**Hand-over note: army medical service, procurement agency**

I have just visited them. They are tendering for a tracked casualty evacuation ground robot: unarmed, remotely driven, taking supplies forward and bringing one wounded person back. They want 300 a year.

**Work**
- Carry 300 kg at 7.5 km/h on the level, and go 10 km on a charge.
- Climb short 15° banks laden, hold there without power, and turn on the spot.
- Average ground pressure laden: 20 kPa at most. Clearance between the tracks: 250 mm.
- The casualty lies with knees raised on a soft litter 500 mm wide. The bed must be at least 1,350 mm long, open at the back, and no higher than 450 mm, so that two people can slide the litter on.
- If it dies, it must roll freely and stand a 3,000 N pull to the rear at one towing point.

**Limits**
- Their trailer takes 1,800 mm long, 1,450 wide and 1,400 high. The tail lift allows 360 kg empty.
- It lives outdoors in rain and mud.

**Must work with**
- Their 51.2 V charger, 25 A, with the batteries left in. Eight hours overnight.
- Their satellite terminal: 296 x 176 x 20 mm, 0.9 kg, four M4 points on 220 x 120 mm, clear view of the sky.
- The driver needs a view ahead and behind from at least 1,000 mm up, and light ahead at night.
- Anyone standing beside it must be able to stop it by hand.

**Tender points**
Forward workshops do the repairs. They score hand-tool replacement of wearing parts, and spares from open catalogues rather than from one supplier.

**Our maker**
A sheet and tube fabricator with a small machine shop. It has no moulding or casting, and wants no dedicated moulds at this volume. Two fitters build each robot.

---

**What the ground asks of it**

1. **Weight.** My budget is 280 kg empty, but the estimate by groups is higher: frames and bed 85, boxes 29, belts 34, wheels and bogies 53, drives 63, batteries 46, mast 9, together 319 kg. I size for 320 kg plus 300 kg: 620 x 9.81 = 6,080 N.

2. **Pull.** With rolling drag of 0.1, a 15° bank needs 6,080 x (0.26 + 0.10) = 2,190 N. Turning on the spot, with a scrub factor of 0.7, needs 0.7 x 6,080 x 990 / (4 x 975) + 300 = 1,380 N per track. At the belt's 115 mm driving radius that is 160 N m per sprocket, the hardest case.

3. **Belt.** Two 180 mm belts with 990 mm on the ground give 6,080 / (2 x 0.18 x 0.99) = 17 kPa. Belts 120 mm wide would give 26 kPa.

**Keeping the casualty low**

4. **Bed between the tracks.** The floor's top is at 378 mm. A bed over the track boxes would start at 582 mm. Batteries under the bed would hang to 215 mm and spoil the clearance. So each track becomes a pod with a box on top, and the bed bolts between the pods.

5. **Frame.** Each pod has two side frames: 50 x 25 x 2 tube above, 100 x 25 posts, and a folded 4 mm sill below. Three 40 x 40 x 3 cross members join the pods. Half the payload with a shock factor of two, at mid-span between the track centres, gives 2,950 x 975 / 4 / 4,810 = 150 MPa in S235. Frames on both sides of the belt support sprocket and bogies at both ends, but they trap the belt.

**Staying on rough ground**

6. **Rocking pairs.** Wheels fixed to the frame would lift it by a stump's full height. On the rear bogie, with equal 145 mm arms, the pivot rises half as much as its front wheel. There are no suspension springs; rubber stops end the swing at 12°. The rear bogie's rear stops touch on the level, so that a heavy tail rests on the last wheel at once; with 2° of play, about 90 kg on the tail of the empty robot would first tip it that far. This costs the last wheel 145 x sin 2° = 5 mm of free rise.

7. **Front bogie.** Its arms are 165 and 210 mm, which puts 56% of its load on the idler. Its plates are 8 mm thick for the idler's side load in turns; the rear ones are 6 mm.

8. **Sprung idler.** Bogie swing changes the belt's path by about 36 mm, so a fixed idler would slacken or overload it. Two 141 N/mm die springs sit behind screws in the idler axle. They reach their stops at 26.5 x 141 x 2 = 7,470 N. Reversing at peak torque, with 650 N already in the belt, puts up to 2 x (270 / 0.115 + 650) = 6,000 N on the idler.

**Driving without filling the bed**

9. **Motor in the box.** A motor and brake in line with the sprocket would reach 228 mm inboard at axle height and block the clearance. Instead each lies across its box and drives down by chain. The reducer gives 7.5:1 and the chain 2:1.
   - Rated: 6.4 x 15 x 0.9 = 86 N m, taken as 85. Peak: 20 x 15 x 0.9 = 270 N m.
   - Level running needs 35 N m and the bank 126 N m.
   - Chain pull at peak: 270 / 0.071 = 3,800 N, against 22 kN breaking load for 10B-1.
   - Shaft shear at its 33 mm groove: 38 MPa. Bending, the keyway and fatigue at the groove must still be calculated before release.
   - The inner flange bearing sees about 4.7 kN, against roughly 15 kN static rating.

10. **Holding and towing.** A 16 N m spring-applied brake on each motor gives 240 N m at the sprocket, or 4,170 N for both. The bank needs 1,570 N. A latching lever through each rear wall releases it. A 3,000 N tow bends the rear cross member to 76 MPa.

**Power, wet and sight**

11. **Boxes.** One 51.2 V, 50 Ah pack lies in each. The right box starts 270 mm further forward, to hold the electronics. A wall shuts the electrics off from the vented motor bay, where a sealed fan draws air over brake and motor. Covers press on foam.

12. **Cables.** They leave through glands in the boxes' inner walls, go down behind hoods and cross under the bed in two steel conduits, traction power apart from control wiring. Lamp wires go down through the right inner beam, clear of the belt.

13. **Mast.** One 30 mm post, braced by the cable duct, stands on a 4 mm steel lid. It carries cameras at 1,152 mm and the terminal on top.

**Making 300 a year**

- Frames, bed, rail: tube sawn and drilled in jigs, then MIG welded. Most tubes are cut square, which suits the jigs.
- Boxes, covers, brackets: laser-cut and folded from a few thicknesses. Louvres are punched.
- Arms, sprocket plates, lugs: laser-cut plate, tapped where needed.
- Shafts, axles, shields: turned from bar. The sprocket hub is bored and broached after welding, because the welds shrink it.
- Most steel is powder coated; axles and drive shafts are zinc plated.
- Bought: belts, 250 x 50 wheels, UCP205 and UCF207 bearings, chain, gear motors, brakes, batteries, controllers, lamps. None needs a mould of ours.

**Assembly**

1. Weld and coat pods, bed, bogies and mast.
2. Pin the bed between the pods and fit 24 M10 screws.
3. Fit glands, controllers and heat sinks.
4. Clamp each running gear in a fixture, wrap its belt, lift it between the side frames, bolt and tension it.
5. Fit motors, chains, fans, fenders and floor.
6. Fit electronics, switches and batteries; lay the harnesses.
7. Fit mast, covers, hoods and chain guards. Run the tracks lifted, then try brakes and both stop buttons.

For service, covers, chain guards and batteries come off with hand tools. Whether two fitters keep up with 300 a year is to be timed on the first robots.

**Check against the brief**

- Payload 300 kg: to be tested with ballast; the cross members stand it at 150 MPa against 235, but fatigue of their welds is to be worked out.
- Speed: met, 200 rpm x 0.72 m = 8.6 km/h against 7.5.
- Range: to be tested. 5.12 kWh at 70% use and 0.1 drag gives about 21 km.
- Bank and turn on the spot: pull is there, 270 N m at peak against 126 and 160, but both exceed the 85 N m rating. How long the motors stand it is to be worked out from their heating, then tested; too short a time calls for larger motors.
- Holding: met, 4,170 N against 1,570 N.
- Ground pressure: met on average, 17 kPa against 20.
- Clearance: about 308 mm mid-bed. **Missed** beside the tracks, where the inner bogie bearings hang to 79 mm and, at the rear, the chain cases to 123 mm. Raising them means new running gear, so I ask the buyer: will 250 mm over the middle 590 mm do?
- Bed: met, 1,500 mm long against 1,350, 385 mm high at the front rods against 450, 580 mm clear at the cable hoods for the 500 mm litter.
- Towing: to be tested, as is free rolling; the rear cross member stands the pull at 76 MPa against 235.
- Size: met, about 1,590 x 1,305 x 1,220 mm, with the width taken over both stop buttons, against 1,800 x 1,450 x 1,400.
- Mass: met on the 320 kg estimate, against 360; over my own budget, and to be weighed.
- Charging: 100 Ah / 25 A = 4 h at best, of the eight allowed; to be tested.
- View and terminal: met, with cameras at 1,152 mm against 1,000, and the terminal on its four 220 x 120 mm points above everything else. Light ahead, rain and mud: to be tested.
- Hand stop: met, by a stop button on each side. The two are in series, so either one cuts the drive and sets both brakes. On the left the breaker's rocker also cuts the power, but a bystander may not know it.
- Catalogue spares: met for wheels, bearings and chain; second sources for belts, gear motors, brakes, batteries and controllers are still to be found. Hand-tool replacement: **missed** for belts and the drive sprockets inside them, which need the running gear lowered in its fixture; for road wheels, the slack they need is to be calculated, then tested with the belt slackened. For belts and sprockets, workshops need a portable fixture with a hand-wound lift and stands, still to be worked out.

Two points stay open. With the rear stops touching on the level, the last wheel takes a load on the tail at once but has no free rise; loading is to be tested. Belt tension may fall to some 200 N at one end of the bogies' swing, so I will test for a jumping belt; if it jumps, the springs need more preload.

The model below has neither a running gear with more clearance nor the belt fixture yet. Its release waits for the buyer's answer on clearance, for the belt fixture and for the drive shaft's remaining calculations.

design.py (build123d, millimetres) builds the pieces and their assembly, and ends with product, the parts list, where each made piece names the folder of its shop programs. Its other words: joins: how the copies of a body hold; rolls: how it runs on the floor; order: each copy with the way it comes from, and how far; show: about six seconds of the product at work; along: threaded on before the wire is fixed; carries: the load of its use; yearly: how many are made in a year; spec: the ratings, loads, sizes and flows of such a product; drives: what moves each axis; tools: tool points with their payload; harnesses: wires and cables with their ends, holds and runs, cut to length. Part 1 of 5:

FILE: design.py
"""Tracked casualty evacuation robot: two track pods with a basket bed bolted between them.

x runs across to the robot's left, y to the rear, z up. In a pod, u is measured outward from the middle of its track.
Handed pieces take side = LEFT or RIGHT.
"""

import math

from build123d import *


LEFT, RIGHT = 1, -1
SIDES = (LEFT, RIGHT)
HAND = {LEFT: "Left", RIGHT: "Right"}
CLEAR = {3: 3.2, 4: 4.5, 5: 5.5, 6: 6.6, 8: 9, 10: 11}  # clearance holes
CLINCH = {4: (7.9, 2, 5.4), 5: (8.7, 2, 6.4), 6: (11, 4, 8.7)}  # self-clinching nuts: body, height, hole
RIVET_NUT_HOLE, RIVET_NUT_HEAD = 9, 10.8  # M6
RIVET_HOLE = {4: 4.2, 4.8: 5}
CIRCLIPS = {12: (11.5, 1.1, 1.8, 3.3), 20: (19, 1.3, 2.6, 4), 35: (33, 1.6, 3.9, 5.6)}  # DIN 471: groove, its width, ring, lugs
WASHER_D, WASHER_T = 37, 3  # ISO 7089 M20 and ISO 7093 M12

# Sheet and plate
SKIN, COVER, BRACKET, CHANNEL, ARM, PLATE = 1.5, 2, 3, 4, 6, 12

# Side frames
WIDTH, LENGTH, DECK = 1220, 1540, 400
POD = 122.5  # half the width of a pod
TRACK_X = WIDTH / 2 - POD
BEAM_W, BEAM_H, BEAM_WALL = 25, 50, 2
BEAM_U, BEAM_IN, BEAM_Z = POD - BEAM_W / 2, POD - BEAM_W, DECK - BEAM_H
POST_W, POST_WALL, POST_MITRE = 100, 2.5, 10
POST_Y = (275, 765, 1255)
POST_VENTS, VENT_D = (55, 135), 6  # below the top beam
SILL_Z, SILL_H, SILL_FRONT, SILL_TAIL = 150, 82, 192, 1362
SILL_REAR, SILL_IN = POST_Y[-1] + POST_W / 2, BEAM_IN - CHANNEL
SILL_FOOT, SILL_LIP = 38, 20
SILL_HOLES, SILL_HOLE_D, SILL_HOLE_H = (580, 905), 12, 57
TIE, TIE_WALL = 30, 1.5

# Running gear
TRACK_W, CARCASS, PITCH, LINKS = 180, 10, 60, 54
RIB_H, RIB_ROOT, RIB_TIP = 6, 17, 11
HORN_H, HORN_ROOT, HORN_TIP, HORN_W, HORN_U, HORN_LEAD = 35, 36, 8, 16, 27, 3
WHEEL_D, WHEEL_W, TYRE = 250, 50, 25
WHEEL_WALL, WHEEL_HUB_D, WHEEL_HUB_L, WHEEL_BORE, WHEEL_RIBS = 4, 60, 60, 41, 6
AXLE_Z = RIB_H + CARCASS + WHEEL_D / 2
AXLE_D, BEARING_D, BEARING_W, BEARING_RIM = 20, 47, 14, 28.6  # 6204
AXLE_FLATS, AXLE_TAP, AXLE_DRILL, FORK_PLAY = 17, 28, 34, 0.3
SHIELD_D, SHIELD_L, SHIELD_GAP, SHIELD_EDGE = 54, 7, 1.5, 1
PIVOT_Y = (330, 1010)
WHEEL_ARMS = dict(zip(PIVOT_Y, ((-165, 210), (-145, 145))))  # the long arm keeps weight on the idler; the last wheel runs clear of the sprocket's teeth
ROCK, TAIL_ROCK, STOP_Y = 12, 0, 105  # the rear bogie's rear stops touch on the level, so that the tail rests on its last wheel at once
STOPS = dict(zip(PIVOT_Y, (((-STOP_Y, -ROCK), (STOP_Y, ROCK)), ((-STOP_Y, -ROCK), (STOP_Y, TAIL_ROCK)))))
PIVOT_U, PIVOT_D, PIVOT_SEAT, PIVOT_BAR, PIVOT_END = 111, 25, 30, 35, 134
BLOCK_H, BLOCK_BOLTS, BLOCK_FOOT, BLOCK_SHORT = 36.5, 105, 15, 14.3  # UCP205
BLOCK_PIN, BLOCK_PIN_AT, PIN_L = 5, (63.5, 11.5), 20
PIVOT_Z = SILL_Z - BLOCK_H
RISE = AXLE_Z - PIVOT_Z
SHIELD_U = WHEEL_HUB_L / 2 + SHIELD_L
ARM_IN = SHIELD_U + FORK_PLAY
FRONT_ARM = 8  # the front arms bear the idler's side load in a turn
ARM_T = dict(zip(PIVOT_Y, (FRONT_ARM, ARM)))
ROCKER_U, BUFFER_D, BUFFER_H = 78, 40, 15
SAG_Y, SAG_R = 1150, 300  # where the upper run lifts off the wheels; pulled straight, it lets the idler 4 forward

# Sprung idler
# Two springs of 141 N/mm hold 650 N in the belt on the level, and stay off their stops when the drive reverses or brakes
IDLER_Y = PIVOT_Y[0] + WHEEL_ARMS[PIVOT_Y[0]][0]
SLACKEN, TIGHTEN = 18, 42  # the idler's travel: back to fit the belt, and forward as it lengthens
RECOIL, FOLLOW = 18, 8  # the plungers' travel: back to their shoulders, and forward to their circlips
SLIDE_D, SLIDE_FLATS, SLIDE_L = 36, 26, FRONT_ARM + 2 * FORK_PLAY
SPRING_D, SPRING_ROD, SPRING_FREE, SPRING_L = 32, 16, 89, 80.5  # ISO 10243
PUSH_U, PUSH_L, PUSH_TIP, PUSH_BACK = 62, 120, 57, 29  # the screw's tip lies so far behind the axle, and backs off so far to fit the belt
PLUNGER_HEAD, PLUNGER_TAIL, PLUNGER_BORE, PLUNGER_SOCKET = (25, 5), 12, 12.2, 17
SPRING_Y = IDLER_Y + PUSH_TIP - PLUNGER_SOCKET + PLUNGER_HEAD[1]

# Drive
TEETH, SPROCKET_Y, SPROCKET_Z = 12, 1386.5, 215
OVER_PITCH, POCKET_W, GUIDE_R = 0.5, 38, 96  # the teeth stand a little wider than the horns, so that each horn enters without load
SPROCKET_R = TEETH * (PITCH + OVER_PITCH) / (2 * math.pi)
SHAFT_D, SHAFT_BAR, SHAFT_IN, SHAFT_OUT = 35, 40, -186, 150
HUB_D, HUB_SEAT, HUB_SHOULDER, HUB_END = 60, 54, WHEEL_W / 2 - BRACKET, 44
CHEEK_IN, CHEEK_H = 92, 122
CHEEK_OUT = CHEEK_IN + PLATE
UNIT_BOLTS, UNIT_FOOT, UNIT_MID, UNIT_SHORT, UNIT_RING_L = 92, 16, 19, 17.5, 42.9  # UCF207
COLLAR_END = CHEEK_OUT + UNIT_MID - UNIT_SHORT
CHAIN_PITCH, CHAIN_ROLLER, CHAIN_LINKS, CENTRES = 15.875, 10.16, 54, 259.54  # ISO 606 10B-1
PINION_TEETH, WHEEL_TEETH, TOOTH_W = 14, 28, 9.1
CHAIN_U = -COLLAR_END - UNIT_RING_L - TOOTH_W / 2  # the chain wheel stops against the bearing's inner ring
BUSH_D, BUSH_L, BUSH_TAPER, BUSH_SCREW, BUSH_PITCH = 70, 32, 4, (11, 22), 25.4 / 14  # taper bush 2012, screws 7/16 BSW
SHAFT_KEYS = ((0, 70), (-168, 50))  # middle and length of the keyways, DIN 6885 10 x 8; the second runs out at the end
SHAFT_CLIPS = (-HUB_END, CHAIN_U + TOOTH_W / 2 - BUSH_L - 0.5)  # circlips keep the sprocket, and the chain wheel with its key
KEY_W, KEY_H, KEY_SEAT, KEY_TOP = 10, 8, 12.5, 20.8
MOTOR_Z, MOTOR_U, REDUCTION = SPROCKET_Z + CENTRES, -115, 7.5
REDUCER_L, MOTOR_END, REDUCER_BOLTS, PILOT_D, CHAIN_TAKE_UP = 62, 180, 92, 80, 10
OUTPUT_D, OUTPUT_KEY_SEAT, OUTPUT_TAP, PINION_L, CHAIN_KEY_L = 32, 11, 28, 36, 32
PINION_FACE = CHAIN_U - TOOTH_W / 2 - MOTOR_U
OUTPUT_END = PINION_FACE + 0.5  # short of the pinion's face, so that the end bolt clamps it to the shoulder
BRAKE_KEY_AT, LEADS_AT, LEADS_OUT = MOTOR_END + 11, 95, 76
BRAKE_D, BRAKE_L, BRAKE_PCD, BRAKE_DISC, BRAKE_PLATE, BRAKE_SOCKET = 128, 48.4, 112, 9, 7, 5
YOKE_AT, YOKE_W, YOKE_HALF, YOKE_BACK, RELEASE = 32, 14, 61.5, 67, 8  # the hand release swings so many degrees toward the bed
LEVER_D, LEVER_L, LEVER_DROP, LEVER_BOSS, KNOB_D = 8, 92, 20, 12, 20
LEVER_U = MOTOR_U + MOTOR_END + YOKE_AT
MOUNT_HALF, MOUNT_H, MOUNT_LEG, MOUNT_TAB, MOUNT_TIE = 74, 145, 75, (22, 68), 28
GUARD_DEPTH, GUARD_EAR = 68, 18
GUARD = ((46, -92), (85, -53), (85, 20), (66, CENTRES + 70))  # half the outline, about the sprocket shaft
SKID, SKID_W = ((38, -88), (78, -48)), 60
GUARD_SCREW_Z = (420, 525)

# Fenders and boxes; heights are above the deck
BOX_FRONT = {LEFT: 565, RIGHT: 295}
BOX_H, SEAMS, SEAM_GAP = 182, (1035, 1245), 1.5
ROOF = BOX_H - COVER
GASKET_T, GASKET_W, GASKET_GAP = 3, 16, 2  # the foam is squeezed by a third
WALL_H = ROOF - GASKET_GAP
RIM_W, HOOP_W = 22, 40
LID_T, PANEL_T = {LEFT: BRACKET, RIGHT: CHANNEL}, {LEFT: COVER, RIGHT: BRACKET}  # thicker under the mast
COVER_U = POD + 0.6  # the covers lie on the heads of the rivet nuts
HOOP_U = COVER_U - GASKET_GAP
CREASE_H, LEAN = 70, 17
SKIRT, LIP, LIP_SCREW_H, ROW_H = 28, 30, 163, -14
ROW_Y = {LEFT: (603, 711, 844, 983, 1089, 1157, 1225, 1340, 1520), RIGHT: (333, 468, 603, 711, 844, 983, 1089, 1157, 1225, 1340, 1520)}
LIP_Y = {LEFT: (640, 960, 1085, 1195, 1285, 1480), RIGHT: (370, 960, 1085, 1195, 1285, 1480)}
CORNER_SCREW, CORNER_EAR = (25, 141), (14, 52)  # behind the front wall, height; width, drop
TOP_SCREW_U, TOP_SCREW_Y = 105, (1075, 1205)
BLANKS = ((-50, 1072), (72, 1218))  # screws close two spare fixing points in the left lid
NOTCH_Y, NOTCH_W, NOTCH_H = (802, 1294), 6, 28
LOUVRES, LOUVRE_Y, LOUVRE_LOW, LOUVRE_PITCH, LOUVRE_L, LOUVRE_W, LOUVRE_H = 5, 1348, 36, 26, 100, 16, 7
SLOTS, SLOT_W, SLOT_PITCH = (80, 125, 150, 160, 150, 125, 80), 5, 11
GRILLE_H, GRILLE_SCREWS = (CREASE_H + WALL_H - SKIN) / 2, (200, 76)
FLAP_W, FLAP_T, FLAP_DROP, FLAP_KNEE, FLAP_LEAN = 210, 4, 114, 38, 18
FENDER_LIP, FLAP_RIVET_H = 32, -19
FLAP_RIVETS = (-88, -44, 0, 44, 88)
FENDER_RIVETS = {LEFT: (90, 250, 320, 400, 500), RIGHT: (90, 250)}
SWITCH_Y, SWITCH_PLATE, BREAKER_H, SOCKET_H = 1122, (104, 36, 166), 84, 141
BREAKER_SCREWS, SOCKET_SCREWS = 54, 44
STOP_AT, START_AT = {LEFT: (1199, 132), RIGHT: (1130, 132)}, (1130, 70)

# Inside the boxes
FLOOR = DECK + SKIN
PACK_L, PACK_W, PACK_H, PACK_U = 376, 195, 160, 17
PACK_Y = {side: BOX_FRONT[side] + 235 for side in SIDES}  # as far forward as each box allows
TIE_Y = {side: (*POST_Y[:2], PACK_Y[side] - 145, PACK_Y[side] + 145, SPROCKET_Y - MOUNT_HALF, SPROCKET_Y + MOUNT_HALF) for side in SIDES}
PAD_FREE, PAD_T = 5, 3.5
PACK_SOCKET_H, PACK_SOCKET_L = 115, 14
PACK_RAIL, PACK_RAIL_L, PACK_STOP_L, PACK_PLAY = 20, 260, 70, 0.5
STRAP_W, STRAP_U, STRAP_SCREW = 25, 55, PACK_L / 2 + 14
DRIVER_U, DRIVER_Y, DRIVER_H, DRIVER_HOLES = -20, 1170, 45, (134, 80)
DRIVER_STUDS = {"plus": (-45, -28), "minus": (45, -28), "U": (-26, 32), "V": (0, 32), "W": (26, 32)}
DRIVER_SOCKETS = {"can": (0, -26), "hall": (0, 2), "fan": (-40, 6)}
SINK_SIZE, SINK_BASE, SINK_FINS = (150, 100, 28), 8, 11
CONTACTOR_AT, CONTACTOR_H, CONTACTOR_STUD, CONTACTOR_HOLES = (10, 1064), 60, 15, 68
FUSE_AT, FUSE_HOLES = (70, 1088), 44
GLANDS = {32: (1046, 62, 16.5), 20: (1088, 28, 9)}  # in the inner walls, away from the belts; thread: y, height, bore
HOOD_Y, HOOD_DEPTH, HOOD_H, HOOD_SLOPE, HOOD_EAR, HOOD_SCREW_H = (1020, 1106), 73, 90, 24, 15, 45
FIREWALL_Y, FIREWALL_HOLE = SEAMS[1] + HOOP_W / 2, 16
PHASE_GROMMETS = [(DRIVER_U + k * 22, 61) for k in (-1, 0, 1)]  # u, height
LEAD_GROMMETS = {"hall": (10, 86), "fan": (-85, 148), "brake": (LEVER_U, MOTOR_Z - DECK)}
FAN, FAN_T, FAN_HOLES, FAN_BORE, FAN_HUB = 92, 32, (82.5, 82.5), 88, 38
SHROUD, SHROUD_FLANGE = (172, 102, 12), 24
TRAY_U, TRAY_Y, TRAY_SIZE, TRAY_FEET = 20, 885, (150, 230), (126, 186)
MOUNT_D, MOUNT_L = 15, 10  # rubber mounts
BOARD_SIZE, BOARD_HOLES, BOARD_T, BOARD_Y, STANDOFF = (120, 90), (110, 80), 1.6, -42, 10
CONVERTER_Y, CONVERTER_HOLES = 62, 88
LAMP_WAY_Y, LAMP_WAY_D = 345, 10  # the lamps' wires go down through the inner beam, beside the belt
GROMMET_HOLE, MAST_HOLE, DRAIN_AT = 12, 18, (0, 1520)
TIE_BAR, EDGE_CLIP_H = (76, 86), 6
CLIPS, CLIP_H, CLIP_LEG = {"Cable clip": (12, (950, 1075)), "Lamp clip": (6, (430, 540, 650, 760))}, 110, 16  # bore, and each y
CLIP_Y = [y for _, ys in CLIPS.values() for y in ys]

# Bed
CROSS, CROSS_WALL, JOINT_PLATE, JOINT_BOLTS, JOINT_PIN = 40, 3, (90, 56), (66, 30), 8
JOINT_Z = BEAM_Z - JOINT_PLATE[1] / 2
BED_HALF = TRACK_X - POD
CROSS_L = 2 * (BED_HALF - PLATE - ARM)
STRINGER, STRINGER_WALL, STRINGER_X = 25, 1.5, (-220, -103, 103, 220)
BED_Z, BED_FRONT, BED_NOTCH, BED_NOTCH_R, BED_REAR = BEAM_Z + STRINGER, 262, 1280, 25, 1530
BED_T, EDGE_REAR = 3, POST_Y[-1] + CROSS / 2
BED_SCREWS = [(x, y) for x in STRINGER_X for y in (310, 700, 1150, 1490)]
RAIL_HALF, RAIL_TOP, RAIL_POST, RAIL_WALL, RAIL_TAB = 338, 557, (55, 30), 2, 13
RAIL_Y = RAIL_POST[1] / 2
RAIL_TUBE, RAIL_TUBE_Z, ROD, ROD_Z = 21.3, (365, 542), 8, (415, 478)
STRINGER_FRONT = RAIL_Y + RAIL_TUBE / 2
LOOP_X, LOOP_Z, LOOP_H, LOOP_R = 206, 420, 64, 12
LOOP_L = RAIL_HALF - RAIL_POST[0] - LOOP_X
FLOOR_ROD, FLOOR_ROD_Y, STAY_Z = 10, (75, 125, 175, 225), 442
SLEEVE_D, SLEEVE_WALL = 12, 1.5
EDGE_X, EYE_Y, EYE_R, EYE_LEG = RAIL_HALF - STRINGER / 2, (420, 840, 1170), 20, 42
TOW_X = 190
CONDUIT_D, CONDUIT_WALL, CONDUIT_L = 28, 1.5, 490
CONDUIT_Z = BEAM_Z - CONDUIT_D / 2
LAMP_D, LAMP_L, LAMP_Y, LAMP_Z, LAMP_PITCH = 40, 30, 55, 328, 47

# Mast
MAST_U, MAST_Y, MAST_D, MAST_WALL, HEAD_Z = 50, 1140, 30, 2, 1120
MAST_Z, MAST_CAP = DECK + ROOF + LID_T[RIGHT] + ARM, (100, 56)
FOOT_SIZE, FOOT_BOLTS, FOOT_AT = (130, 130), (104, 104), (20, -8)
DUCT_D, DUCT_WALL, DUCT_AT, DUCT_R, DUCT_BEND, DUCT_TURN, DUCT_TAIL = 25, 1.5, (-14, -32), 60, 66, -105, 140
DUCT_RISE = HEAD_Z - MAST_Z - 97
HEAD_SIZE, HEAD_Y = (170, 290, 66), -110
HEAD_SCREW_Y, HEAD_SCREW_H, CAMERA_X, CAMERA_H = (-95, 95), 54, 40, 32
ROUTER_AT, ROUTER_HOLES = (30, 5), 112
ROUTER_SOCKETS = {"feed": (-18, -30), "front": (16, -36), "rear": (16, 36), "dish": (-18, 30)}
ROUTER_SMA, AERIAL_AT = (-22, 54, 11), (-10, 30)
MAST_TIE_Z, MAST_TIE = 1056, (7.6, 1.8)
DISH_SIZE, DISH_FEET, DISH_LEAD = (176, 296, 20), (120, 220), (-45, 85)

UP = (Align.CENTER, Align.CENTER, Align.MIN)
DOWN = (Align.CENTER, Align.CENTER, Align.MAX)


def tan(degrees):
    return math.tan(math.radians(degrees))


def corners(size):
    return [(i * size[0] / 2, j * size[1] / 2) for i in (-1, 1) for j in (-1, 1)]


def across(y):
    """The x-z plane at y; a negative extrusion runs to the rear."""
    return Plane.XZ.offset(-y)


def patch(x0, x1, y0, y1, radius=0):
    with BuildSketch() as face:
        with Locations(((x0 + x1) / 2, (y0 + y1) / 2)):
            Rectangle(x1 - x0, y1 - y0)
        if radius:
            fillet(face.vertices(), radius)
    return face.sketch


def folded(points, t, radius=None):
    """Section of a folded sheet: the points follow one face, the metal lies to their left, the inner radius is t."""
    near = [Vector(p) for p in points]
    ways = [(b - a).normalized() for a, b in zip(near, near[1:])]
    normals = [Vector(-w.Y, w.X) for w in (ways[0], *ways, ways[-1])]
    far = [p + (m + n) * (t / (1 + m.dot(n))) for p, m, n in zip(near, normals, normals[1:])]
    with BuildSketch() as section:
        Polygon(*near, *far[::-1], align=None)
        for k in range(1, len(near) - 1):
            inner, outer = (far[k], near[k]) if ways[k - 1].cross(ways[k]).Z > 0 else (near[k], far[k])
            fillet(section.vertices().sort_by_distance(inner)[0], radius or t)
            fillet(section.vertices().sort_by_distance(outer)[0], (radius or t) + t)
    return section.sketch


def drills(plane, spots, d, depth):
    """Round holes through what lies within depth of the plane."""
    with BuildPart() as holes:
        with BuildSketch(plane):
            with Locations(*spots):
                Circle(d / 2)
        extrude(amount=depth, both=True)
    return holes.part


def turned(profile):
    """A solid about z from its half section of (radius, z)."""
    with BuildPart() as solid:
        with BuildSketch(Plane.XZ):
            Polygon(*profile, align=None)
        revolve(axis=Axis.Z)
    return solid.part


def box_tube(w, h, wall, length):
    with BuildPart() as tube:
        with BuildSketch():
            RectangleRounded(w, h, 1.5 * wall)
            RectangleRounded(w - 2 * wall, h - 2 * wall, wall / 2, mode=Mode.SUBTRACT)
        extrude(amount=length)
    return tube.part


def round_bar(d, length, wall=0):
    with BuildPart() as bar:
        Cylinder(d / 2, length, align=UP)
        if wall:
            Cylinder(d / 2 - wall, length, align=UP, mode=Mode.SUBTRACT)
    return bar.part


def handed(part, side):
    return part if side == LEFT else mirror(part, Plane.YZ)


# ---------------------------------------------------------------- side frames

def make_outer_beam(side):
    """Lies along z, its y pointing down."""
    wall = Plane.YZ.offset(BEAM_W / 2)
    with BuildPart() as beam:
        add(box_tube(BEAM_W, BEAM_H, BEAM_WALL, LENGTH - BRACKET))
        for ys, d in ((ROW_Y[side], RIVET_NUT_HOLE), (FENDER_RIVETS[side], RIVET_HOLE[4])):
            add(drills(wall, [(-BEAM_H / 2 - ROW_H, y - BRACKET) for y in ys], d, 4), mode=Mode.SUBTRACT)
    return handed(beam.part, side)


def make_inner_beam():
    with BuildPart() as beam:
        add(box_tube(BEAM_W, BEAM_H, BEAM_WALL, LENGTH - BRACKET))
        add(drills(Plane.YZ.offset(BEAM_W / 2), [(0, y - BRACKET) for y in FENDER_RIVETS[RIGHT]], RIVET_HOLE[4], 4), mode=Mode.SUBTRACT)
        add(drills(Plane.XZ, [(0, LAMP_WAY_Y - BRACKET)], LAMP_WAY_D, BEAM_H), mode=Mode.SUBTRACT)
    return beam.part


def make_cap(w, h, t):
    with BuildPart() as cap:
        with BuildSketch():
            RectangleRounded(w, h, 3)
        extrude(amount=t)
    return cap.part


def make_beam_cap():
    return make_cap(BEAM_W, BEAM_H, BRACKET)


POST_L = BEAM_Z - SILL_Z - CHANNEL


def make_post():
    """The mitred foot clears the bend of the sill."""
    with BuildPart() as post:
        add(box_tube(BEAM_W, POST_W, POST_WALL, POST_L))
        split(bisect_by=Plane((BEAM_W / 2, 0, 0), z_dir=(tan(POST_MITRE), 0, 1)))
        add(drills(Plane.YZ.offset(BEAM_W / 2), [(0, POST_L - h) for h in POST_VENTS], VENT_D, 4), mode=Mode.SUBTRACT)
    return post.part


def make_sill(side):
    """The lower beam, a channel that opens away from the track; its origin is the heel."""
    lip_root = SILL_H - 2 * CHANNEL
    with BuildPart() as sill:
        with BuildSketch(across(SILL_FRONT)):
            add(folded([(0, lip_root), (0, 0), (SILL_FOOT, 0)], CHANNEL))
        extrude(amount=SILL_FRONT - SILL_REAR)
        for a, b in zip(POST_Y, POST_Y[1:]):
            with BuildSketch(across(a + POST_W / 2 + 8)):
                add(folded([(SILL_LIP, SILL_H), (0, SILL_H), (0, lip_root - 5)], CHANNEL))
            extrude(amount=a - b + POST_W + 16)
        with BuildSketch():
            add(patch(12, POD - 1 - SILL_IN, SILL_REAR - 10, SILL_TAIL, 4))
        extrude(amount=CHANNEL)
        add(drills(Plane.YZ, [(y, SILL_HOLE_H) for y in SILL_HOLES], SILL_HOLE_D, CHANNEL), mode=Mode.SUBTRACT)
        add(drills(Plane.XY, [(PIVOT_U - SILL_IN, y + k * BLOCK_BOLTS / 2) for y in PIVOT_Y for k in (-1, 1)], CLEAR[10], CHANNEL), mode=Mode.SUBTRACT)
        add(drills(Plane.XY, [(PIVOT_U - SILL_IN + BLOCK_PIN_AT[1], y + BLOCK_PIN_AT[0]) for y in PIVOT_Y], BLOCK_PIN, CHANNEL), mode=Mode.SUBTRACT)
    return handed(sill.part, side)


def make_sill_cap():
    with BuildPart() as cap:
        with BuildSketch():
            RectangleRounded(SILL_FOOT, SILL_H - CHANNEL, 6)
        extrude(amount=BRACKET)
    return cap.part


def make_sill_rib():
    """Backs the sill's foot where a bump stop strikes it"""
    toe = SILL_FOOT - 2 * CHANNEL
    with BuildPart() as rib:
        with BuildSketch():
            Polygon((6, 0), (toe, 0), (toe, 8), (8, 42), (0, 42), (0, 6), align=None)
        extrude(amount=ARM / 2, both=True)
    return rib.part


def make_tie():
    with BuildPart() as tie:
        add(box_tube(TIE, TIE, TIE_WALL, 2 * BEAM_IN))
        add(drills(Plane.YZ.offset(TIE / 2), [(0, BEAM_IN)], VENT_D, 4), mode=Mode.SUBTRACT)
    return tie.part


def make_front_tie():
    with BuildPart() as tie:
        add(box_tube(TIE, TIE, TIE_WALL, 2 * BEAM_IN))
        add(drills(across(-TIE / 2), [(-TIE / 2 - FLAP_RIVET_H, BEAM_IN + u) for u in FLAP_RIVETS], RIVET_HOLE[4.8], 4), mode=Mode.SUBTRACT)
    return tie.part


def make_bearing_cheek():
    """Carries a UCF207 unit; the slot lets the sprocket shaft out to the rear with its bearings on."""
    with BuildPart() as cheek:
        with BuildSketch() as outline:
            add(patch(SILL_REAR - SPROCKET_Y, CHEEK_H / 2, -CHEEK_H / 2, CHEEK_H / 2))
            fillet(outline.vertices().group_by(Axis.X)[-1], 15)
            SlotCenterPoint((CHEEK_H / 2, 0), (0, 0), SHAFT_D + 15, mode=Mode.SUBTRACT)
            with GridLocations(UNIT_BOLTS, UNIT_BOLTS, 2, 2):
                Circle(6, mode=Mode.SUBTRACT)
        extrude(amount=PLATE / 2, both=True)
    return cheek.part


def joint_plate(t, hole):
    with BuildPart() as plate:
        with BuildSketch():
            RectangleRounded(*JOINT_PLATE, 5)
            Circle(8, mode=Mode.SUBTRACT)  # vents the cross member
            with Locations(*corners(JOINT_BOLTS)):
                Circle(hole / 2, mode=Mode.SUBTRACT)
        extrude(amount=t)
    return plate.part


def make_joint_pad():
    with BuildPart() as pad:
        add(joint_plate(PLATE, 10))
        with GridLocations(JOINT_BOLTS[0], 0, 2, 1):
            Hole(JOINT_PIN / 2)
    return pad.part


def make_end_plate():
    """A pod's front pin enters the round hole, its rear pin the slot"""
    with BuildPart() as plate:
        add(joint_plate(ARM, CLEAR[10]))
        with BuildSketch():
            with Locations((-JOINT_BOLTS[0] / 2, 0)):
                Circle(JOINT_PIN / 2 + 0.15)
            with Locations((JOINT_BOLTS[0] / 2, 0)):
                SlotCenterToCenter(3, JOINT_PIN + 0.3)
        extrude(amount=ARM, mode=Mode.SUBTRACT)
    return plate.part


# ---------------------------------------------------------------- running gear

def belt_line(out):
    """The belt's line in (y, z), out from its cords; it starts under the sprocket and runs up round it."""
    wheel = (WHEEL_D + CARCASS) / 2
    rounds = [(Vector(SPROCKET_Y, SPROCKET_Z), SPROCKET_R + out), (Vector(SAG_Y, AXLE_Z + wheel + SAG_R), out - SAG_R),
              (Vector(IDLER_Y, AXLE_Z), wheel + out), (Vector(PIVOT_Y[1] + WHEEL_ARMS[PIVOT_Y[1]][1], AXLE_Z), wheel + out)]
    runs = []
    for (a, ra), (b, rb) in zip(rounds, rounds[1:] + rounds[:1]):
        normal = (b - a).normalized().rotate(Axis.Z, -math.degrees(math.acos((ra - rb) / (b - a).length)))
        runs.append((a + normal * ra, b + normal * rb))
    with BuildLine() as line:
        for before, run in zip(runs[-1:] + runs, runs):
            TangentArc(before[1], run[0], tangent=before[1] - before[0])
            Line(*run)
    return Wire(line.edges())


def belt_marks(count):
    """Even places on the cords, the first straight behind the sprocket; y points out of the loop."""
    cords = belt_line(0)
    first = cords.param_at_point((SPROCKET_Y + SPROCKET_R, SPROCKET_Z))
    sense = -math.copysign(1, cords.tangent_at(first).Y)
    spots = [(first + k / count) % 1 for k in range(count)]
    return [Plane(cords.position_at(p), x_dir=cords.tangent_at(p) * sense, z_dir=(0, 0, 1)).location for p in spots]


def horn_pair():
    """Their inner faces lean apart, to lead wheels and guide discs in"""
    root, tip = 1 - CARCASS / 2, -CARCASS / 2 - HORN_H
    with BuildPart() as horns:
        with BuildSketch():
            Polygon((-HORN_TIP / 2, tip), (HORN_TIP / 2, tip), (HORN_ROOT / 2, root), (-HORN_ROOT / 2, root), align=None)
        extrude(amount=HORN_U + HORN_W, both=True)
        with BuildSketch(Plane.YZ):
            lane = [(root, HORN_U), (tip + HORN_H / 2, HORN_U), (tip, HORN_U + HORN_LEAD)]
            Polygon(*lane, *[(y, -u) for y, u in lane[::-1]], align=None)
        extrude(amount=HORN_ROOT, both=True, mode=Mode.SUBTRACT)
    return horns.part


def make_track():
    horns = horn_pair()
    with BuildPart() as track:
        with BuildSketch(Plane.YZ):
            add(Face(belt_line(CARCASS / 2), [belt_line(-CARCASS / 2)]))
            with Locations(*belt_marks(2 * LINKS)):
                root, tip = CARCASS / 2 - 1, CARCASS / 2 + RIB_H
                Polygon((-RIB_ROOT / 2, root), (RIB_ROOT / 2, root), (RIB_TIP / 2, tip), (-RIB_TIP / 2, tip), align=None)
        extrude(amount=TRACK_W / 2, both=True)
        with Locations(*[Plane.YZ.location * mark for mark in belt_marks(LINKS)]):
            add(horns)
    return track.part


RIM_R = WHEEL_D / 2 - TYRE
SPACER_D, SPACER_BORE, SPACER_L = 28, 20.5, WHEEL_HUB_L - 2 * BEARING_W


def both_ends(half):
    """A turned solid that is alike on both sides of z = 0."""
    return turned([*[(r, -z) for r, z in half[::-1]], *half])


def make_wheel():
    """The cast centre; a shoulder lies between its two bearing seats."""
    half, web, seat, hub, end = WHEEL_W / 2, WHEEL_WALL / 2, BEARING_D / 2, WHEEL_HUB_D / 2, WHEEL_HUB_L / 2
    with BuildPart() as wheel:
        add(both_ends([(RIM_R, half), (RIM_R - WHEEL_WALL + 0.6, half), (RIM_R - WHEEL_WALL, web + 2), (RIM_R - WHEEL_WALL - 2, web), (hub + 3, web), (hub + 1, web + 2),
                       (hub, end), (seat + 0.6, end), (seat, end - 0.6), (seat, SPACER_L / 2), (WHEEL_BORE / 2, SPACER_L / 2)]))
        with BuildSketch(*[Plane.YZ.rotated((0, 0, k * 360 / WHEEL_RIBS)).offset(hub - 1) for k in range(WHEEL_RIBS)]):
            Polygon((1.7, 0), (1.2, half - 3), (-1.2, half - 3), (-1.7, 0), (-1.2, 3 - half), (1.2, 3 - half), align=None)
        extrude(amount=RIM_R - hub - 1)
    return wheel.part


def make_tyre():
    with BuildPart() as tyre:
        Cylinder(WHEEL_D / 2, WHEEL_W)
        fillet(tyre.edges().filter_by(GeomType.CIRCLE), 5)
        Hole(RIM_R)
    return tyre.part


def make_bearing_spacer():
    """Its collar keeps it in line with the bearings while the axle goes in."""
    return both_ends([(WHEEL_BORE / 2 - 0.5, 1), (SPACER_D / 2 - 1, 1), (SPACER_D / 2 - 1, SPACER_L / 2), (SPACER_BORE / 2, SPACER_L / 2)])


AXLE_FIT = AXLE_D - 0.01  # g6: the inner rings stand still and slide on
WHEEL_AXLE_L, WHEEL_AXLE_FLAT = 2 * (SHIELD_U + ARM) - 1, ARM  # short of the arms, so that the bolts clamp the stack
IDLER_AXLE_L, IDLER_AXLE_FLAT, IDLER_CENTRE = 2 * (PUSH_U + 13), 23.5, 4
IDLER_CLIP_U = SHIELD_U + SLIDE_L + WASHER_T


def beyond_flats(flats, z, length):
    """What two flats, facing x, take off a round piece from z on."""
    with BuildPart() as waste:
        with BuildSketch(Plane.XY.offset(z)):
            with GridLocations(2 * flats, 0, 2, 1):
                Rectangle(flats, 2 * flats)
        extrude(amount=length)
    return waste.part


def circlip_groove(shaft, r, z):
    """The points of a half section where a groove begins at z, in a shaft of radius r."""
    groove, width, *_ = CIRCLIPS[shaft]
    return [(r, z), (groove / 2, z), (groove / 2, z + width), (r, z + width)]


def make_wheel_axle():
    """Tapped M12 at both ends; its flats drop into the arms' slots and hold it against the bolts."""
    half, r = WHEEL_AXLE_L / 2, AXLE_FIT / 2
    with BuildPart() as axle:
        add(both_ends([(r, half - 1), (r - 1, half), (6, half), (6, half - AXLE_TAP), (5.1, half - AXLE_TAP), (5.1, half - AXLE_DRILL + 5.1 * tan(20)), (0, half - AXLE_DRILL)]))
        for k in (-1, 1):
            add(beyond_flats(AXLE_FLATS, k * half, -k * WHEEL_AXLE_FLAT), mode=Mode.SUBTRACT)
    return axle.part


def make_idler_axle():
    """The tension screws run through its ends, and their lock nuts seat on the flats."""
    half, r, centre = IDLER_AXLE_L / 2, AXLE_FIT / 2, IDLER_CENTRE / 2
    with BuildPart() as axle:
        add(both_ends([*circlip_groove(AXLE_D, r, IDLER_CLIP_U), (r, half - 1), (r - 1, half), (0, half)]))
        add(turned([(0, half - centre / tan(30)), (centre, half), (0, half)]), mode=Mode.SUBTRACT)
        for k in (-1, 1):
            add(beyond_flats(AXLE_FLATS, k * half, -k * IDLER_AXLE_FLAT), mode=Mode.SUBTRACT)
        add(drills(Plane.YZ, [(0, -PUSH_U), (0, PUSH_U)], 12, AXLE_D), mode=Mode.SUBTRACT)
    return axle.part


def shield_section():
    """Bears on the inner ring only, and covers the seal; its bevel leads it into the fork."""
    rim, face = SHIELD_D / 2, SHIELD_L - SHIELD_GAP
    return [(rim - SHIELD_EDGE, 0), (rim, SHIELD_EDGE), (rim, face - 0.5), (rim - 0.5, face), (SPACER_D / 2, face), (SPACER_D / 2, SHIELD_L), (SPACER_BORE / 2, SHIELD_L)]


def make_mud_shield():
    return turned([(SPACER_BORE / 2, 0), *shield_section()])


def make_slide_collar():
    """The idler's mud shield, with a tongue that slides in the arm's slot."""
    r = SLIDE_D / 2
    with BuildPart() as collar:
        add(turned([(SPACER_BORE / 2, -SLIDE_L), (r - 0.5, -SLIDE_L), (r, 0.5 - SLIDE_L), (r, 0), *shield_section()]))
        add(beyond_flats(SLIDE_FLATS, 0, -SLIDE_L), mode=Mode.SUBTRACT)
    return collar.part


def dropout():
    """An axle's slot, open below with a flared mouth; the load seats the axle in its top."""
    half = (AXLE_FLATS + FORK_PLAY) / 2
    with BuildSketch() as slot:
        Circle((AXLE_D + FORK_PLAY) / 2)
        Rectangle(2 * half, 2 * AXLE_D, mode=Mode.INTERSECT)
        Polygon((-half, 0), (-half, -13), (-half - 12, -50), (half + 12, -50), (half, -13), (half, 0), align=None)
    return slot.sketch


def make_front_arm():
    idler, wheel = WHEEL_ARMS[PIVOT_Y[0]]
    ahead, behind, half = idler - TIGHTEN - SLIDE_D / 2, idler + SLACKEN + SLIDE_D / 2, (SLIDE_FLATS + FORK_PLAY) / 2
    nose, tail, slot = ahead - 9, wheel + 24, dropout()
    with BuildPart() as arm:
        with BuildSketch() as outline:
            Polygon((nose, RISE + 27), (nose, RISE - 25), (-STOP_Y, -27), (STOP_Y, -27), (tail, RISE - 20), (tail, RISE + 21),
                    (0, RISE + 24), (behind, RISE + 39), align=None)
            fillet(outline.vertices(), 20)
            Circle(PIVOT_SEAT / 2 + 0.1, mode=Mode.SUBTRACT)
            with Locations((50, 12), (110, 12)):
                Circle(20, mode=Mode.SUBTRACT)
            add(patch(ahead, behind, RISE - half, RISE + half, 3), mode=Mode.SUBTRACT)
            with Locations((wheel, RISE)):
                add(slot, mode=Mode.SUBTRACT)
        extrude(amount=FRONT_ARM / 2, both=True)
    return arm.part


def make_rear_arm():
    wheels, slot = WHEEL_ARMS[PIVOT_Y[1]], dropout()
    nose, tail = wheels[0] - 24, wheels[1] + 24
    with BuildPart() as arm:
        with BuildSketch() as outline:
            Polygon((nose, RISE + 24), (nose, RISE - 20), (-STOP_Y, -27), (STOP_Y, -27), (tail, RISE - 20), (tail, RISE + 24), align=None)
            fillet(outline.vertices(), 20)
            Circle(PIVOT_SEAT / 2 + 0.1, mode=Mode.SUBTRACT)
            with Locations((-50, 12), (50, 12)):
                Circle(20, mode=Mode.SUBTRACT)
            with Locations(*[(y, RISE) for y in wheels]):
                add(slot, mode=Mode.SUBTRACT)
        extrude(amount=ARM / 2, both=True)
    return arm.part


PIVOT_FIT, PIVOT_SHOULDER = PIVOT_D - 0.01, PIVOT_U - BLOCK_SHORT  # h7


def make_pivot_shaft():
    """The arms are welded against the shoulders of its middle."""
    r = PIVOT_FIT / 2
    return both_ends([(PIVOT_BAR / 2, ARM_IN), (PIVOT_SEAT / 2, ARM_IN), (PIVOT_SEAT / 2, PIVOT_SHOULDER), (r, PIVOT_SHOULDER), (r, PIVOT_END - 1), (r - 1, PIVOT_END), (0, PIVOT_END)])


def make_stop_rocker(pivot):
    """Sits on the pivot shaft beside the inner sill, and carries a pad at each end"""
    seat = BLOCK_H - BUFFER_H
    front, rear = ([Vector(y + math.copysign(BUFFER_D / 2 + 6, y), z).rotate(Axis.Z, -angle) for z in (seat + 6, seat - PLATE - 6)] for y, angle in STOPS[pivot])
    with BuildPart() as rocker:
        with BuildSketch() as outline:
            Polygon(*front, (0, -28), *rear[::-1], (0, 32), align=None)
            fillet(outline.vertices(), 6)
            Circle(PIVOT_SEAT / 2 + 0.1, mode=Mode.SUBTRACT)
        extrude(amount=PLATE / 2, both=True)
    return rocker.part


def make_stop_pad():
    """Tapped M8 for a bump stop, which meets the sill squarely"""
    half = BUFFER_D / 2
    with BuildPart() as pad:
        with BuildSketch() as outline:
            add(patch(-half, PIVOT_U - ROCKER_U - PLATE, -half, half))
            fillet(outline.vertices().group_by(Axis.X)[0], 10)
            Circle(4, mode=Mode.SUBTRACT)
        extrude(amount=-PLATE)
    return pad.part


def make_tension_lug():
    """Seats the recoil spring and guides the plunger's tail"""
    with BuildPart() as lug:
        with BuildSketch() as outline:
            add(patch(ARM_IN + FRONT_ARM - PUSH_U, SPRING_D / 2 - 1, -SPRING_D / 2, SPRING_D / 2))
            fillet(outline.vertices().group_by(Axis.X)[-1], 8)
            Circle(LUG_BORE / 2, mode=Mode.SUBTRACT)
        extrude(amount=PLATE)
    return lug.part


LUG_BORE, PLUNGER_SHANK = PLUNGER_TAIL + 0.2, SPRING_ROD - 0.3
PLUNGER_SHOULDER, PLUNGER_CLIP = SPRING_L - RECOIL, SPRING_L + PLATE + FOLLOW
PLUNGER_END, PLUNGER_DRILL = PLUNGER_CLIP + 5, PLUNGER_SOCKET + 4.8 * tan(20)  # the screw's chamfered tip seats in the drill's cone


def make_spring_plunger():
    """The spring bears under its head at z = 0, and the tension screw's tip in its socket"""
    (head, thick), bore, shank, tail, centre = PLUNGER_HEAD, PLUNGER_BORE / 2, PLUNGER_SHANK / 2, PLUNGER_TAIL / 2, IDLER_CENTRE / 2
    point = PLUNGER_DRILL - thick
    return turned([(0, point), (bore, point - bore * tan(20)), (bore, -thick), (head / 2, -thick), (head / 2, 0), (shank, 0), (shank, PLUNGER_SHOULDER - 0.3),
                   (shank - 0.3, PLUNGER_SHOULDER), (tail, PLUNGER_SHOULDER), *circlip_groove(PLUNGER_TAIL, tail, PLUNGER_CLIP),
                   (tail, PLUNGER_END - 1), (tail - 1, PLUNGER_END), (centre, PLUNGER_END), (0, PLUNGER_END - centre / tan(30))])


# ---------------------------------------------------------------- drive

def mud_holes():
    with BuildSketch() as holes:
        Circle(HUB_SEAT / 2 + 0.1)
        with PolarLocations(50, TEETH // 2, 180 / TEETH):
            Circle(15)
    return holes.sketch


def make_sprocket_plate():
    """The belt lies on the tips. A horn swings through the whole round pocket as it rolls in and out, and is driven near its root."""
    tip, holes = SPROCKET_R - CARCASS / 2, mud_holes()
    with BuildPart() as plate:
        with BuildSketch() as outline:
            Circle(tip)
            with PolarLocations(tip, TEETH):
                SlotOverall(2 * (HORN_H + 2), POCKET_W, mode=Mode.SUBTRACT)
            fillet(outline.vertices().sort_by_distance((0, 0, 0))[-2 * TEETH:], 4)
            add(holes, mode=Mode.SUBTRACT)
        extrude(amount=PLATE)
    return plate.part


def make_guide_disc():
    """Lies against a sprocket plate's inner face, and runs between the rows of horns as the wheels do"""
    holes = mud_holes()
    with BuildPart() as disc:
        with BuildSketch():
            Circle(GUIDE_R)
            add(holes, mode=Mode.SUBTRACT)
        extrude(amount=BRACKET)
    return disc.part


def make_sprocket_hub():
    bore, seat = SHAFT_D / 2, HUB_SEAT / 2
    end = [(HUB_D / 2, HUB_SHOULDER), (seat, HUB_SHOULDER), (seat, HUB_END - 1), (seat - 1, HUB_END), (bore + 0.8, HUB_END), (bore, HUB_END - 0.8)]
    with BuildPart() as hub:
        add(both_ends(end))
        Box(KEY_TOP, KEY_W, 2 * HUB_END, align=(Align.MIN, Align.CENTER, Align.CENTER), mode=Mode.SUBTRACT)
        add(drills(Plane.YZ.offset(HUB_D / 2), [(0, 0)], 8, HUB_D / 2 - bore), mode=Mode.SUBTRACT)
    return hub.part


SHAFT_FIT, CENTRE_HOLE = SHAFT_D - 0.04, 6  # f7


def keyway(middle, length, width, floor):
    """A round-ended keyway on the +x side of a shaft along z."""
    with BuildPart() as way:
        with BuildSketch(Plane.YZ.offset(floor)):
            with Locations((0, middle)):
                SlotOverall(length, width, rotation=90)
        extrude(amount=width)
    return way.part


def make_drive_shaft():
    r, centre = SHAFT_FIT / 2, CENTRE_HOLE / 2
    grooves = [point for z in SHAFT_CLIPS[::-1] for point in circlip_groove(SHAFT_D, r, z - CIRCLIPS[SHAFT_D][1])]
    with BuildPart() as shaft:
        add(turned([(0, SHAFT_IN + centre / tan(30)), (centre, SHAFT_IN), (r - 1, SHAFT_IN), (r, SHAFT_IN + 1), *grooves, (r, HUB_END), (SHAFT_BAR / 2, HUB_END),
                    (SHAFT_BAR / 2, COLLAR_END), (r, COLLAR_END), (r, SHAFT_OUT - 1), (r - 1, SHAFT_OUT), (0, SHAFT_OUT)]))
        for middle, length in SHAFT_KEYS:
            add(keyway(middle, length, KEY_W, KEY_SEAT), mode=Mode.SUBTRACT)
    return shaft.part


def make_motor_mount():
    """A channel whose tabs reach through the box floor to the ties; its slots set the chain's tension."""
    with BuildPart() as mount:
        with BuildSketch():
            add(folded([(MOUNT_LEG, MOUNT_HALF), (-CHANNEL, MOUNT_HALF), (-CHANNEL, -MOUNT_HALF), (MOUNT_LEG, -MOUNT_HALF)], CHANNEL))
        extrude(amount=MOUNT_H)
        with BuildSketch():
            with GridLocations(0, 2 * MOUNT_HALF - CHANNEL, 1, 2):
                add(patch(*MOUNT_TAB, -CHANNEL / 2, CHANNEL / 2))
        extrude(amount=-SKIN)
        with BuildSketch(Plane.XZ):
            Polygon((MOUNT_LEG, 20), (MOUNT_LEG, MOUNT_H), (22, MOUNT_H), align=None)
        extrude(amount=MOUNT_HALF, both=True, mode=Mode.SUBTRACT)
        with BuildSketch(Plane.YZ):
            with Locations((0, MOTOR_Z - FLOOR)):
                SlotCenterToCenter(CHAIN_TAKE_UP, PILOT_D + 0.4, rotation=90)
                with GridLocations(REDUCER_BOLTS, REDUCER_BOLTS, 2, 2):
                    SlotCenterToCenter(CHAIN_TAKE_UP, CLEAR[10], rotation=90)
            with Locations((0, MOUNT_H - 6)), GridLocations(2 * MOUNT_TIE, 0, 2, 1):  # for the ties of the fan's lead
                SlotOverall(10, CHANNEL)
        extrude(amount=-CHANNEL, mode=Mode.SUBTRACT)
    return mount.part


def guard_screws():
    """(y, z) about the sprocket shaft, beside the guard's long sides."""
    (y0, z0), (y1, z1) = GUARD[-2:]
    return [(k * (y0 + (y1 - y0) * (z - SPROCKET_Z - z0) / (z1 - z0) + GUARD_EAR), z - SPROCKET_Z) for z in GUARD_SCREW_Z for k in (-1, 1)]


def make_chain_guard():
    """A folded pan, its outside on z = 0, with an ear on each long side; it is open toward the skid, and lifts off upward."""
    outline = [Vector(p) for p in (*GUARD, *[(-y, z) for y, z in GUARD[::-1]])]
    with BuildPart() as guard:
        with BuildSketch():
            Polygon(*outline, align=None)
            offset(amount=-2 * SKIN, kind=Kind.INTERSECTION)
        extrude(amount=SKIN)
        for a, b in zip(outline[1:], outline[2:-1]):
            along = (b - a).normalized()
            inward = Vector(-along.Y, along.X)
            with BuildSketch(Plane((a + b) / 2, x_dir=inward, z_dir=along)):
                add(folded([(0, GUARD_DEPTH - 2 * SKIN), (0, 0), (5, 0)], SKIN))
            extrude(amount=(b - a).length / 2 - 4, both=True)
            if (b - a).length > CENTRES:
                top, low = (a, b) if a.Y > b.Y else (b, a)
                with BuildSketch(Plane(top + (low - top).normalized() * 72, x_dir=inward, z_dir=along)):
                    add(folded([(-GUARD_EAR - 10, GUARD_DEPTH - SKIN), (0, GUARD_DEPTH - SKIN), (0, 20)], SKIN))
                extrude(amount=68, both=True)
        add(drills(Plane.XY.offset(GUARD_DEPTH), guard_screws(), 7, 3), mode=Mode.SUBTRACT)
    return guard.part


def make_chain_screen():
    """Closes the back of the guard against mud and fingers; the flange unit's bolts hold it"""
    front, top, tail, sill = SILL_REAR - SPROCKET_Y + 1, BEAM_Z - SPROCKET_Z - 1, SILL_TAIL - SPROCKET_Y + 2, SILL_Z - SPROCKET_Z
    (chin, bottom), (rear, cheek) = GUARD[:2]
    with BuildPart() as screen:
        with BuildSketch():
            Polygon((-chin, bottom), (chin, bottom), (rear, cheek), (rear, top), (front, top), (front, sill - 8), align=None)
            add(patch(front, tail, sill - 1, sill + CHANNEL + 1), mode=Mode.SUBTRACT)
            Circle(45, mode=Mode.SUBTRACT)
            SlotCenterPoint((45, 0), (52, 0), 9, mode=Mode.SUBTRACT)  # passes the grease nipple
            with GridLocations(UNIT_BOLTS, UNIT_BOLTS, 2, 2):
                Circle(6.75, mode=Mode.SUBTRACT)
        extrude(amount=BRACKET / 2, both=True)
    return screen.part


def make_chain_skid():
    """Welded to the screen, it keeps stones off the chain wheel"""
    with BuildPart() as skid:
        with BuildSketch():
            add(folded([*[(-y, z) for y, z in SKID[::-1]], *SKID], BRACKET))
        extrude(amount=SKID_W / 2, both=True)
    return skid.part


# ---------------------------------------------------------------- fenders and boxes

def make_fender(side):
    nose = -FLAP_T
    with BuildPart() as fender:
        with BuildSketch(across(nose + SKIN)):
            add(folded([(-POD, 1 - BEAM_H), (-POD, 0), (POD, 0), (POD, 1 - BEAM_H)], SKIN))
        extrude(amount=nose + SKIN + 0.5 - BOX_FRONT[side])
        with BuildSketch(Plane.YZ):
            add(folded([(nose, -FENDER_LIP), (nose, 0), (10, 0)], SKIN))
        extrude(amount=FLAP_W / 2, both=True)
        add(drills(across(nose), [(u, FLAP_RIVET_H) for u in FLAP_RIVETS], RIVET_HOLE[4.8], 3), mode=Mode.SUBTRACT)
        add(drills(Plane.YZ.offset(POD), [(y, ROW_H) for y in FENDER_RIVETS[side]], RIVET_HOLE[4], 3), mode=Mode.SUBTRACT)
        add(drills(Plane.YZ.offset(-POD), [(y, -BEAM_H / 2) for y in FENDER_RIVETS[RIGHT]], RIVET_HOLE[4], 3), mode=Mode.SUBTRACT)
    return handed(fender.part, side)


def make_mud_flap():
    with BuildPart() as flap:
        with BuildSketch(Plane.YZ):
            add(folded([((FLAP_KNEE - FLAP_DROP) * tan(FLAP_LEAN), -FLAP_DROP), (0, -FLAP_KNEE), (0, -3)], FLAP_T, 30))
        extrude(amount=FLAP_W / 2, both=True)
        add(drills(across(0), [(u, FLAP_RIVET_H) for u in FLAP_RIVETS], RIVET_HOLE[4.8], FLAP_T), mode=Mode.SUBTRACT)
    return flap.part


def rear_y(h):
    """The inside of the leaning rear wall at this height."""
    return LENGTH - (h - CREASE_H) * tan(LEAN)


SLOPE_TOP = WALL_H - 6


def behind_slope(shift):
    with BuildPart() as waste:
        with BuildSketch(Plane.YZ):
            with Locations((shift, 0)):
                Polygon((LENGTH, CREASE_H), (LENGTH, BOX_H), (rear_y(SLOPE_TOP), BOX_H), (rear_y(SLOPE_TOP), SLOPE_TOP), align=None)
        extrude(amount=2 * POD, both=True)
    return waste.part

def floor_nuts(side):
    """Clinch nuts under a box's floor: thread, u, y."""
    nuts = [(6, PACK_U + u, PACK_Y[side] + y) for u, y in corners((2 * STRAP_U, 2 * STRAP_SCREW))]
    if side == RIGHT:
        return nuts + [(4, TRAY_U + u, TRAY_Y + y) for u, y in corners(TRAY_FEET)]
    return nuts + [(d, u + k * apart / 2, y) for d, (u, y), apart in ((5, CONTACTOR_AT, CONTACTOR_HOLES), (4, FUSE_AT, FUSE_HOLES)) for k in (-1, 1)]


HOOD_SCREWS = [(HOOD_Y[0] - HOOD_EAR, HOOD_SCREW_H), (HOOD_Y[1] + HOOD_EAR, HOOD_SCREW_H)]


def wall_nuts(side):
    """M6 clinch nuts in a box's inner wall: y, height."""
    return [(y, LIP_SCREW_H) for y in LIP_Y[side]] + [(SPROCKET_Y + y, SPROCKET_Z + z - DECK) for y, z in guard_screws()] + HOOD_SCREWS


def make_tub(side):
    """Floor and inner wall of a box."""
    wall = Plane.YZ.offset(-POD)
    with BuildPart() as tub:
        with BuildSketch(across(BOX_FRONT[side])):
            add(folded([(RIM_W - POD, WALL_H), (-POD, WALL_H), (-POD, 0), (POD - 1, 0)], SKIN))
        extrude(amount=BOX_FRONT[side] - LENGTH)
        add(behind_slope(0), mode=Mode.SUBTRACT)
        with BuildSketch(wall):
            with Locations((SPROCKET_Y, MOTOR_Z - DECK)):
                RectangleRounded(120, 128, 10)
            for d, (y, h, _) in GLANDS.items():
                with Locations((y, h)):
                    Circle(d / 2 + 0.2)
        extrude(amount=SKIN, mode=Mode.SUBTRACT)
        add(drills(wall, wall_nuts(side), CLINCH[6][2], 2), mode=Mode.SUBTRACT)
        with BuildSketch():
            for d, u, y in floor_nuts(side):
                with Locations((u, y)):
                    Circle(CLINCH[d][2] / 2)
            with Locations((DRIVER_U, DRIVER_Y)), Locations(*corners(DRIVER_HOLES)):
                Circle(CLEAR[5] / 2)
            with Locations((MOTOR_U, SPROCKET_Y)), GridLocations(0, 2 * MOUNT_HALF - CHANNEL, 1, 2):  # filled by the motor mount's welds
                add(patch(MOUNT_TAB[0] - 2, MOUNT_TAB[1] + 2, -7, 7, 2))
            with Locations(DRAIN_AT):
                Circle(VENT_D / 2)
        extrude(amount=SKIN, mode=Mode.SUBTRACT)
        if side == RIGHT:
            add(drills(Plane.XY, [(-BEAM_U, LAMP_WAY_Y)], LAMP_WAY_D, 2), mode=Mode.SUBTRACT)
            add(drills(wall, [(y, CLIP_H + CLIP_LEG) for y in CLIP_Y], RIVET_HOLE[4], 2), mode=Mode.SUBTRACT)
    return handed(tub.part, side)


def cross_wall(top_flange, edge):
    """A wall across a box, flanged to the rear at its top and its outer edge."""
    with BuildPart() as wall:
        with BuildSketch(Plane.XY.offset(SKIN)):
            add(folded([(SKIN - POD, 0), (edge, 0), (edge, HOOP_W)], SKIN))
        extrude(amount=WALL_H - 3 * SKIN - 1)
        chamfer(wall.edges().filter_by(Axis.Y).group_by(Axis.X)[0].sort_by(Axis.Z)[0], 2)
        with BuildSketch(Plane.YZ.offset(RIM_W - POD + 0.5)):
            add(folded([(top_flange, WALL_H), (0, WALL_H), (0, WALL_H - 10)], SKIN))
        extrude(amount=POD + edge - RIM_W - 5)
    return wall.part


def make_front_wall(side):
    with BuildPart() as wall:
        add(cross_wall(RIM_W, COVER_U))
        add(drills(Plane.YZ.offset(COVER_U), [CORNER_SCREW], CLINCH[6][2], 2), mode=Mode.SUBTRACT)
    return handed(wall.part, side)


def make_bulkhead(side):
    """Stands under the front seam of the covers; the cables pass its windows and are tied to the bar between them"""
    with BuildPart() as wall:
        add(cross_wall(HOOP_W, HOOP_U))
        with BuildSketch(across(0)):
            for low, high in ((16, TIE_BAR[0]), (TIE_BAR[1], WALL_H - 16)):
                add(patch(14 - POD, POD - 14, low, high, 8))
        extrude(amount=-SKIN, mode=Mode.SUBTRACT)
    return handed(wall.part, side)


def make_firewall(side):
    """Stands under the rear seam, flanges forward, and shuts the electrics off from the motor's wet and warm air; seam sealer closes its corners"""
    with BuildPart() as wall:
        add(cross_wall(HOOP_W, HOOP_U))
        add(drills(across(0), [*PHASE_GROMMETS, *LEAD_GROMMETS.values()], FIREWALL_HOLE, 2), mode=Mode.SUBTRACT)
    return handed(wall.part, -side)


def make_rear_wall(side):
    top = WALL_H - SKIN
    swing = (LENGTH - SPROCKET_Y) * tan(RELEASE)
    with BuildPart() as wall:
        with BuildSketch(Plane.YZ):
            add(folded([(rear_y(SLOPE_TOP), SLOPE_TOP), (LENGTH, CREASE_H), (LENGTH, -BEAM_H)], SKIN))
        extrude(amount=POD, both=True)
        with BuildSketch(Plane.YZ.offset(RIM_W - POD + 0.5)):
            add(folded([(rear_y(top) - RIM_W, top), (rear_y(top), top), (rear_y(GRILLE_H), GRILLE_H)], SKIN))
        extrude(amount=2 * POD - RIM_W - 0.5)
        with BuildSketch(Plane((0, rear_y(GRILLE_H), GRILLE_H), x_dir=(1, 0, 0), z_dir=(0, 1, tan(LEAN)))):
            for k, length in enumerate(SLOTS):
                with Locations((0, (k - len(SLOTS) // 2) * SLOT_PITCH)):
                    SlotOverall(length, SLOT_W)
            with Locations(*corners(GRILLE_SCREWS)):
                Circle(CLEAR[5] / 2)
        extrude(amount=2 * SKIN, both=True, mode=Mode.SUBTRACT)
        with BuildSketch(across(LENGTH)):  # passes the brake's release lever at every setting of the chain
            with Locations((LEVER_U - swing / 2, MOTOR_Z - DECK - LEVER_DROP)):
                RectangleRounded(swing + LEVER_D + 4, CHAIN_TAKE_UP + LEVER_D + 1, LEVER_D / 2)
        extrude(amount=-SKIN, mode=Mode.SUBTRACT)
    return handed(wall.part, side)


def make_fan_shroud():
    """A shallow pan behind the slots: the fan draws air in at the louvres, over brake and motor, and blows it out against the spray"""
    w, h, deep = SHROUD
    half = [(w / 2, deep), (w / 2, 0), (w / 2 + SHROUD_FLANGE, 0)]
    with BuildPart() as shroud:
        with BuildSketch(Plane.XZ):
            add(folded([*[(-x, z) for x, z in half[::-1]], *half], SKIN))
        extrude(amount=h / 2 - 2 * SKIN, both=True)
        with BuildSketch(Plane.YZ):
            add(folded([(-h / 2, 0.5), (-h / 2, deep), (h / 2, deep), (h / 2, 0.5)], SKIN))
        extrude(amount=w / 2 - 2 * SKIN, both=True)
        Hole(FAN_BORE / 2 - 1)
        for spots, d in ((GRILLE_SCREWS, 5), (FAN_HOLES, 4)):
            add(drills(Plane.XY, corners(spots), CLINCH[d][2], 2 * deep), mode=Mode.SUBTRACT)
    return shroud.part


def make_cable_hood():
    """Covers the cables from the glands down through the bed's floor; the box's wall is x = 0, the deck z = 0"""
    half, low, knee = (HOOD_Y[1] - HOOD_Y[0]) / 2, BED_Z - DECK + 1, HOOD_H - HOOD_DEPTH * tan(HOOD_SLOPE)
    side = [(HOOD_DEPTH, half), (0, half), (0, half + HOOD_EAR + 9)]
    with BuildPart() as cover:
        with BuildSketch(Plane.XY.offset(low)):
            add(folded([*side[::-1], *[(x, -y) for x, y in side]], COVER))
        extrude(amount=HOOD_H - low)
        with BuildSketch(Plane.XZ):
            Polygon((0, HOOD_H - 2), (2 * COVER + 1, HOOD_H - 2), (HOOD_DEPTH - 7, knee + 3), (HOOD_DEPTH - 7, knee - 4), (HOOD_DEPTH + COVER, knee - 4),
                    (HOOD_DEPTH + COVER, HOOD_H), (0, HOOD_H), align=None)
        extrude(amount=POD, both=True, mode=Mode.SUBTRACT)
        with BuildSketch(Plane.XZ):
            add(folded([(0.5, HOOD_H - 0.5 * tan(HOOD_SLOPE)), (HOOD_DEPTH, knee), (HOOD_DEPTH, 0)], COVER))
        extrude(amount=half - COVER - 0.5, both=True)
        add(drills(Plane.YZ, [(k * (half + HOOD_EAR), HOOD_SCREW_H) for k in (-1, 1)], CLEAR[6], 3), mode=Mode.SUBTRACT)
    return cover.part


def between(ys, y0, y1):
    return [y for y in ys if y0 < y < y1]


def hood(side, y0, y1):
    """Top and outer side of a box from y0 to y1, with a lip over the inner wall."""
    outer = Plane.YZ.offset(COVER_U)
    with BuildPart() as cover:
        with BuildSketch(across(y0)):
            add(folded([(-POD, BOX_H - LIP), (-POD, ROOF), (COVER_U, ROOF), (COVER_U, -SKIRT)], COVER))
        extrude(amount=y0 - y1)
        add(drills(outer, [(y, ROW_H) for y in between(ROW_Y[side], y0, y1)], CLEAR[6], 3), mode=Mode.SUBTRACT)
        add(drills(Plane.YZ.offset(-POD), [(y, LIP_SCREW_H) for y in between(LIP_Y[side], y0, y1)], CLEAR[6], 3), mode=Mode.SUBTRACT)
        with BuildSketch(outer):
            with Locations(*[(y, -SKIRT) for y in between(NOTCH_Y, y0, y1)]):
                SlotOverall(2 * NOTCH_H, NOTCH_W, rotation=90)
        extrude(amount=COVER, mode=Mode.SUBTRACT)
    return cover.part


def make_battery_cover(side):
    front, lip = BOX_FRONT[side] - 0.5, POD - COVER - 1
    with BuildPart() as cover:
        add(hood(side, front + COVER, SEAMS[0] - SEAM_GAP / 2))
        with BuildSketch(Plane.YZ):
            add(folded([(front, BOX_H - 12), (front, ROOF), (front + 10, ROOF)], COVER))
        extrude(amount=lip, both=True)
        with BuildSketch(across(front)) as ear:  # the lip runs down over the outer corner
            add(patch(lip - CORNER_EAR[0], lip, BOX_H - CORNER_EAR[1], BOX_H - 10))
            fillet(ear.vertices().group_by(Axis.Y)[0], 4)
        extrude(amount=COVER)
        add(drills(Plane.YZ.offset(COVER_U), [(BOX_FRONT[side] + CORNER_SCREW[0], CORNER_SCREW[1])], CLEAR[6], 3), mode=Mode.SUBTRACT)
    return handed(cover.part, side)
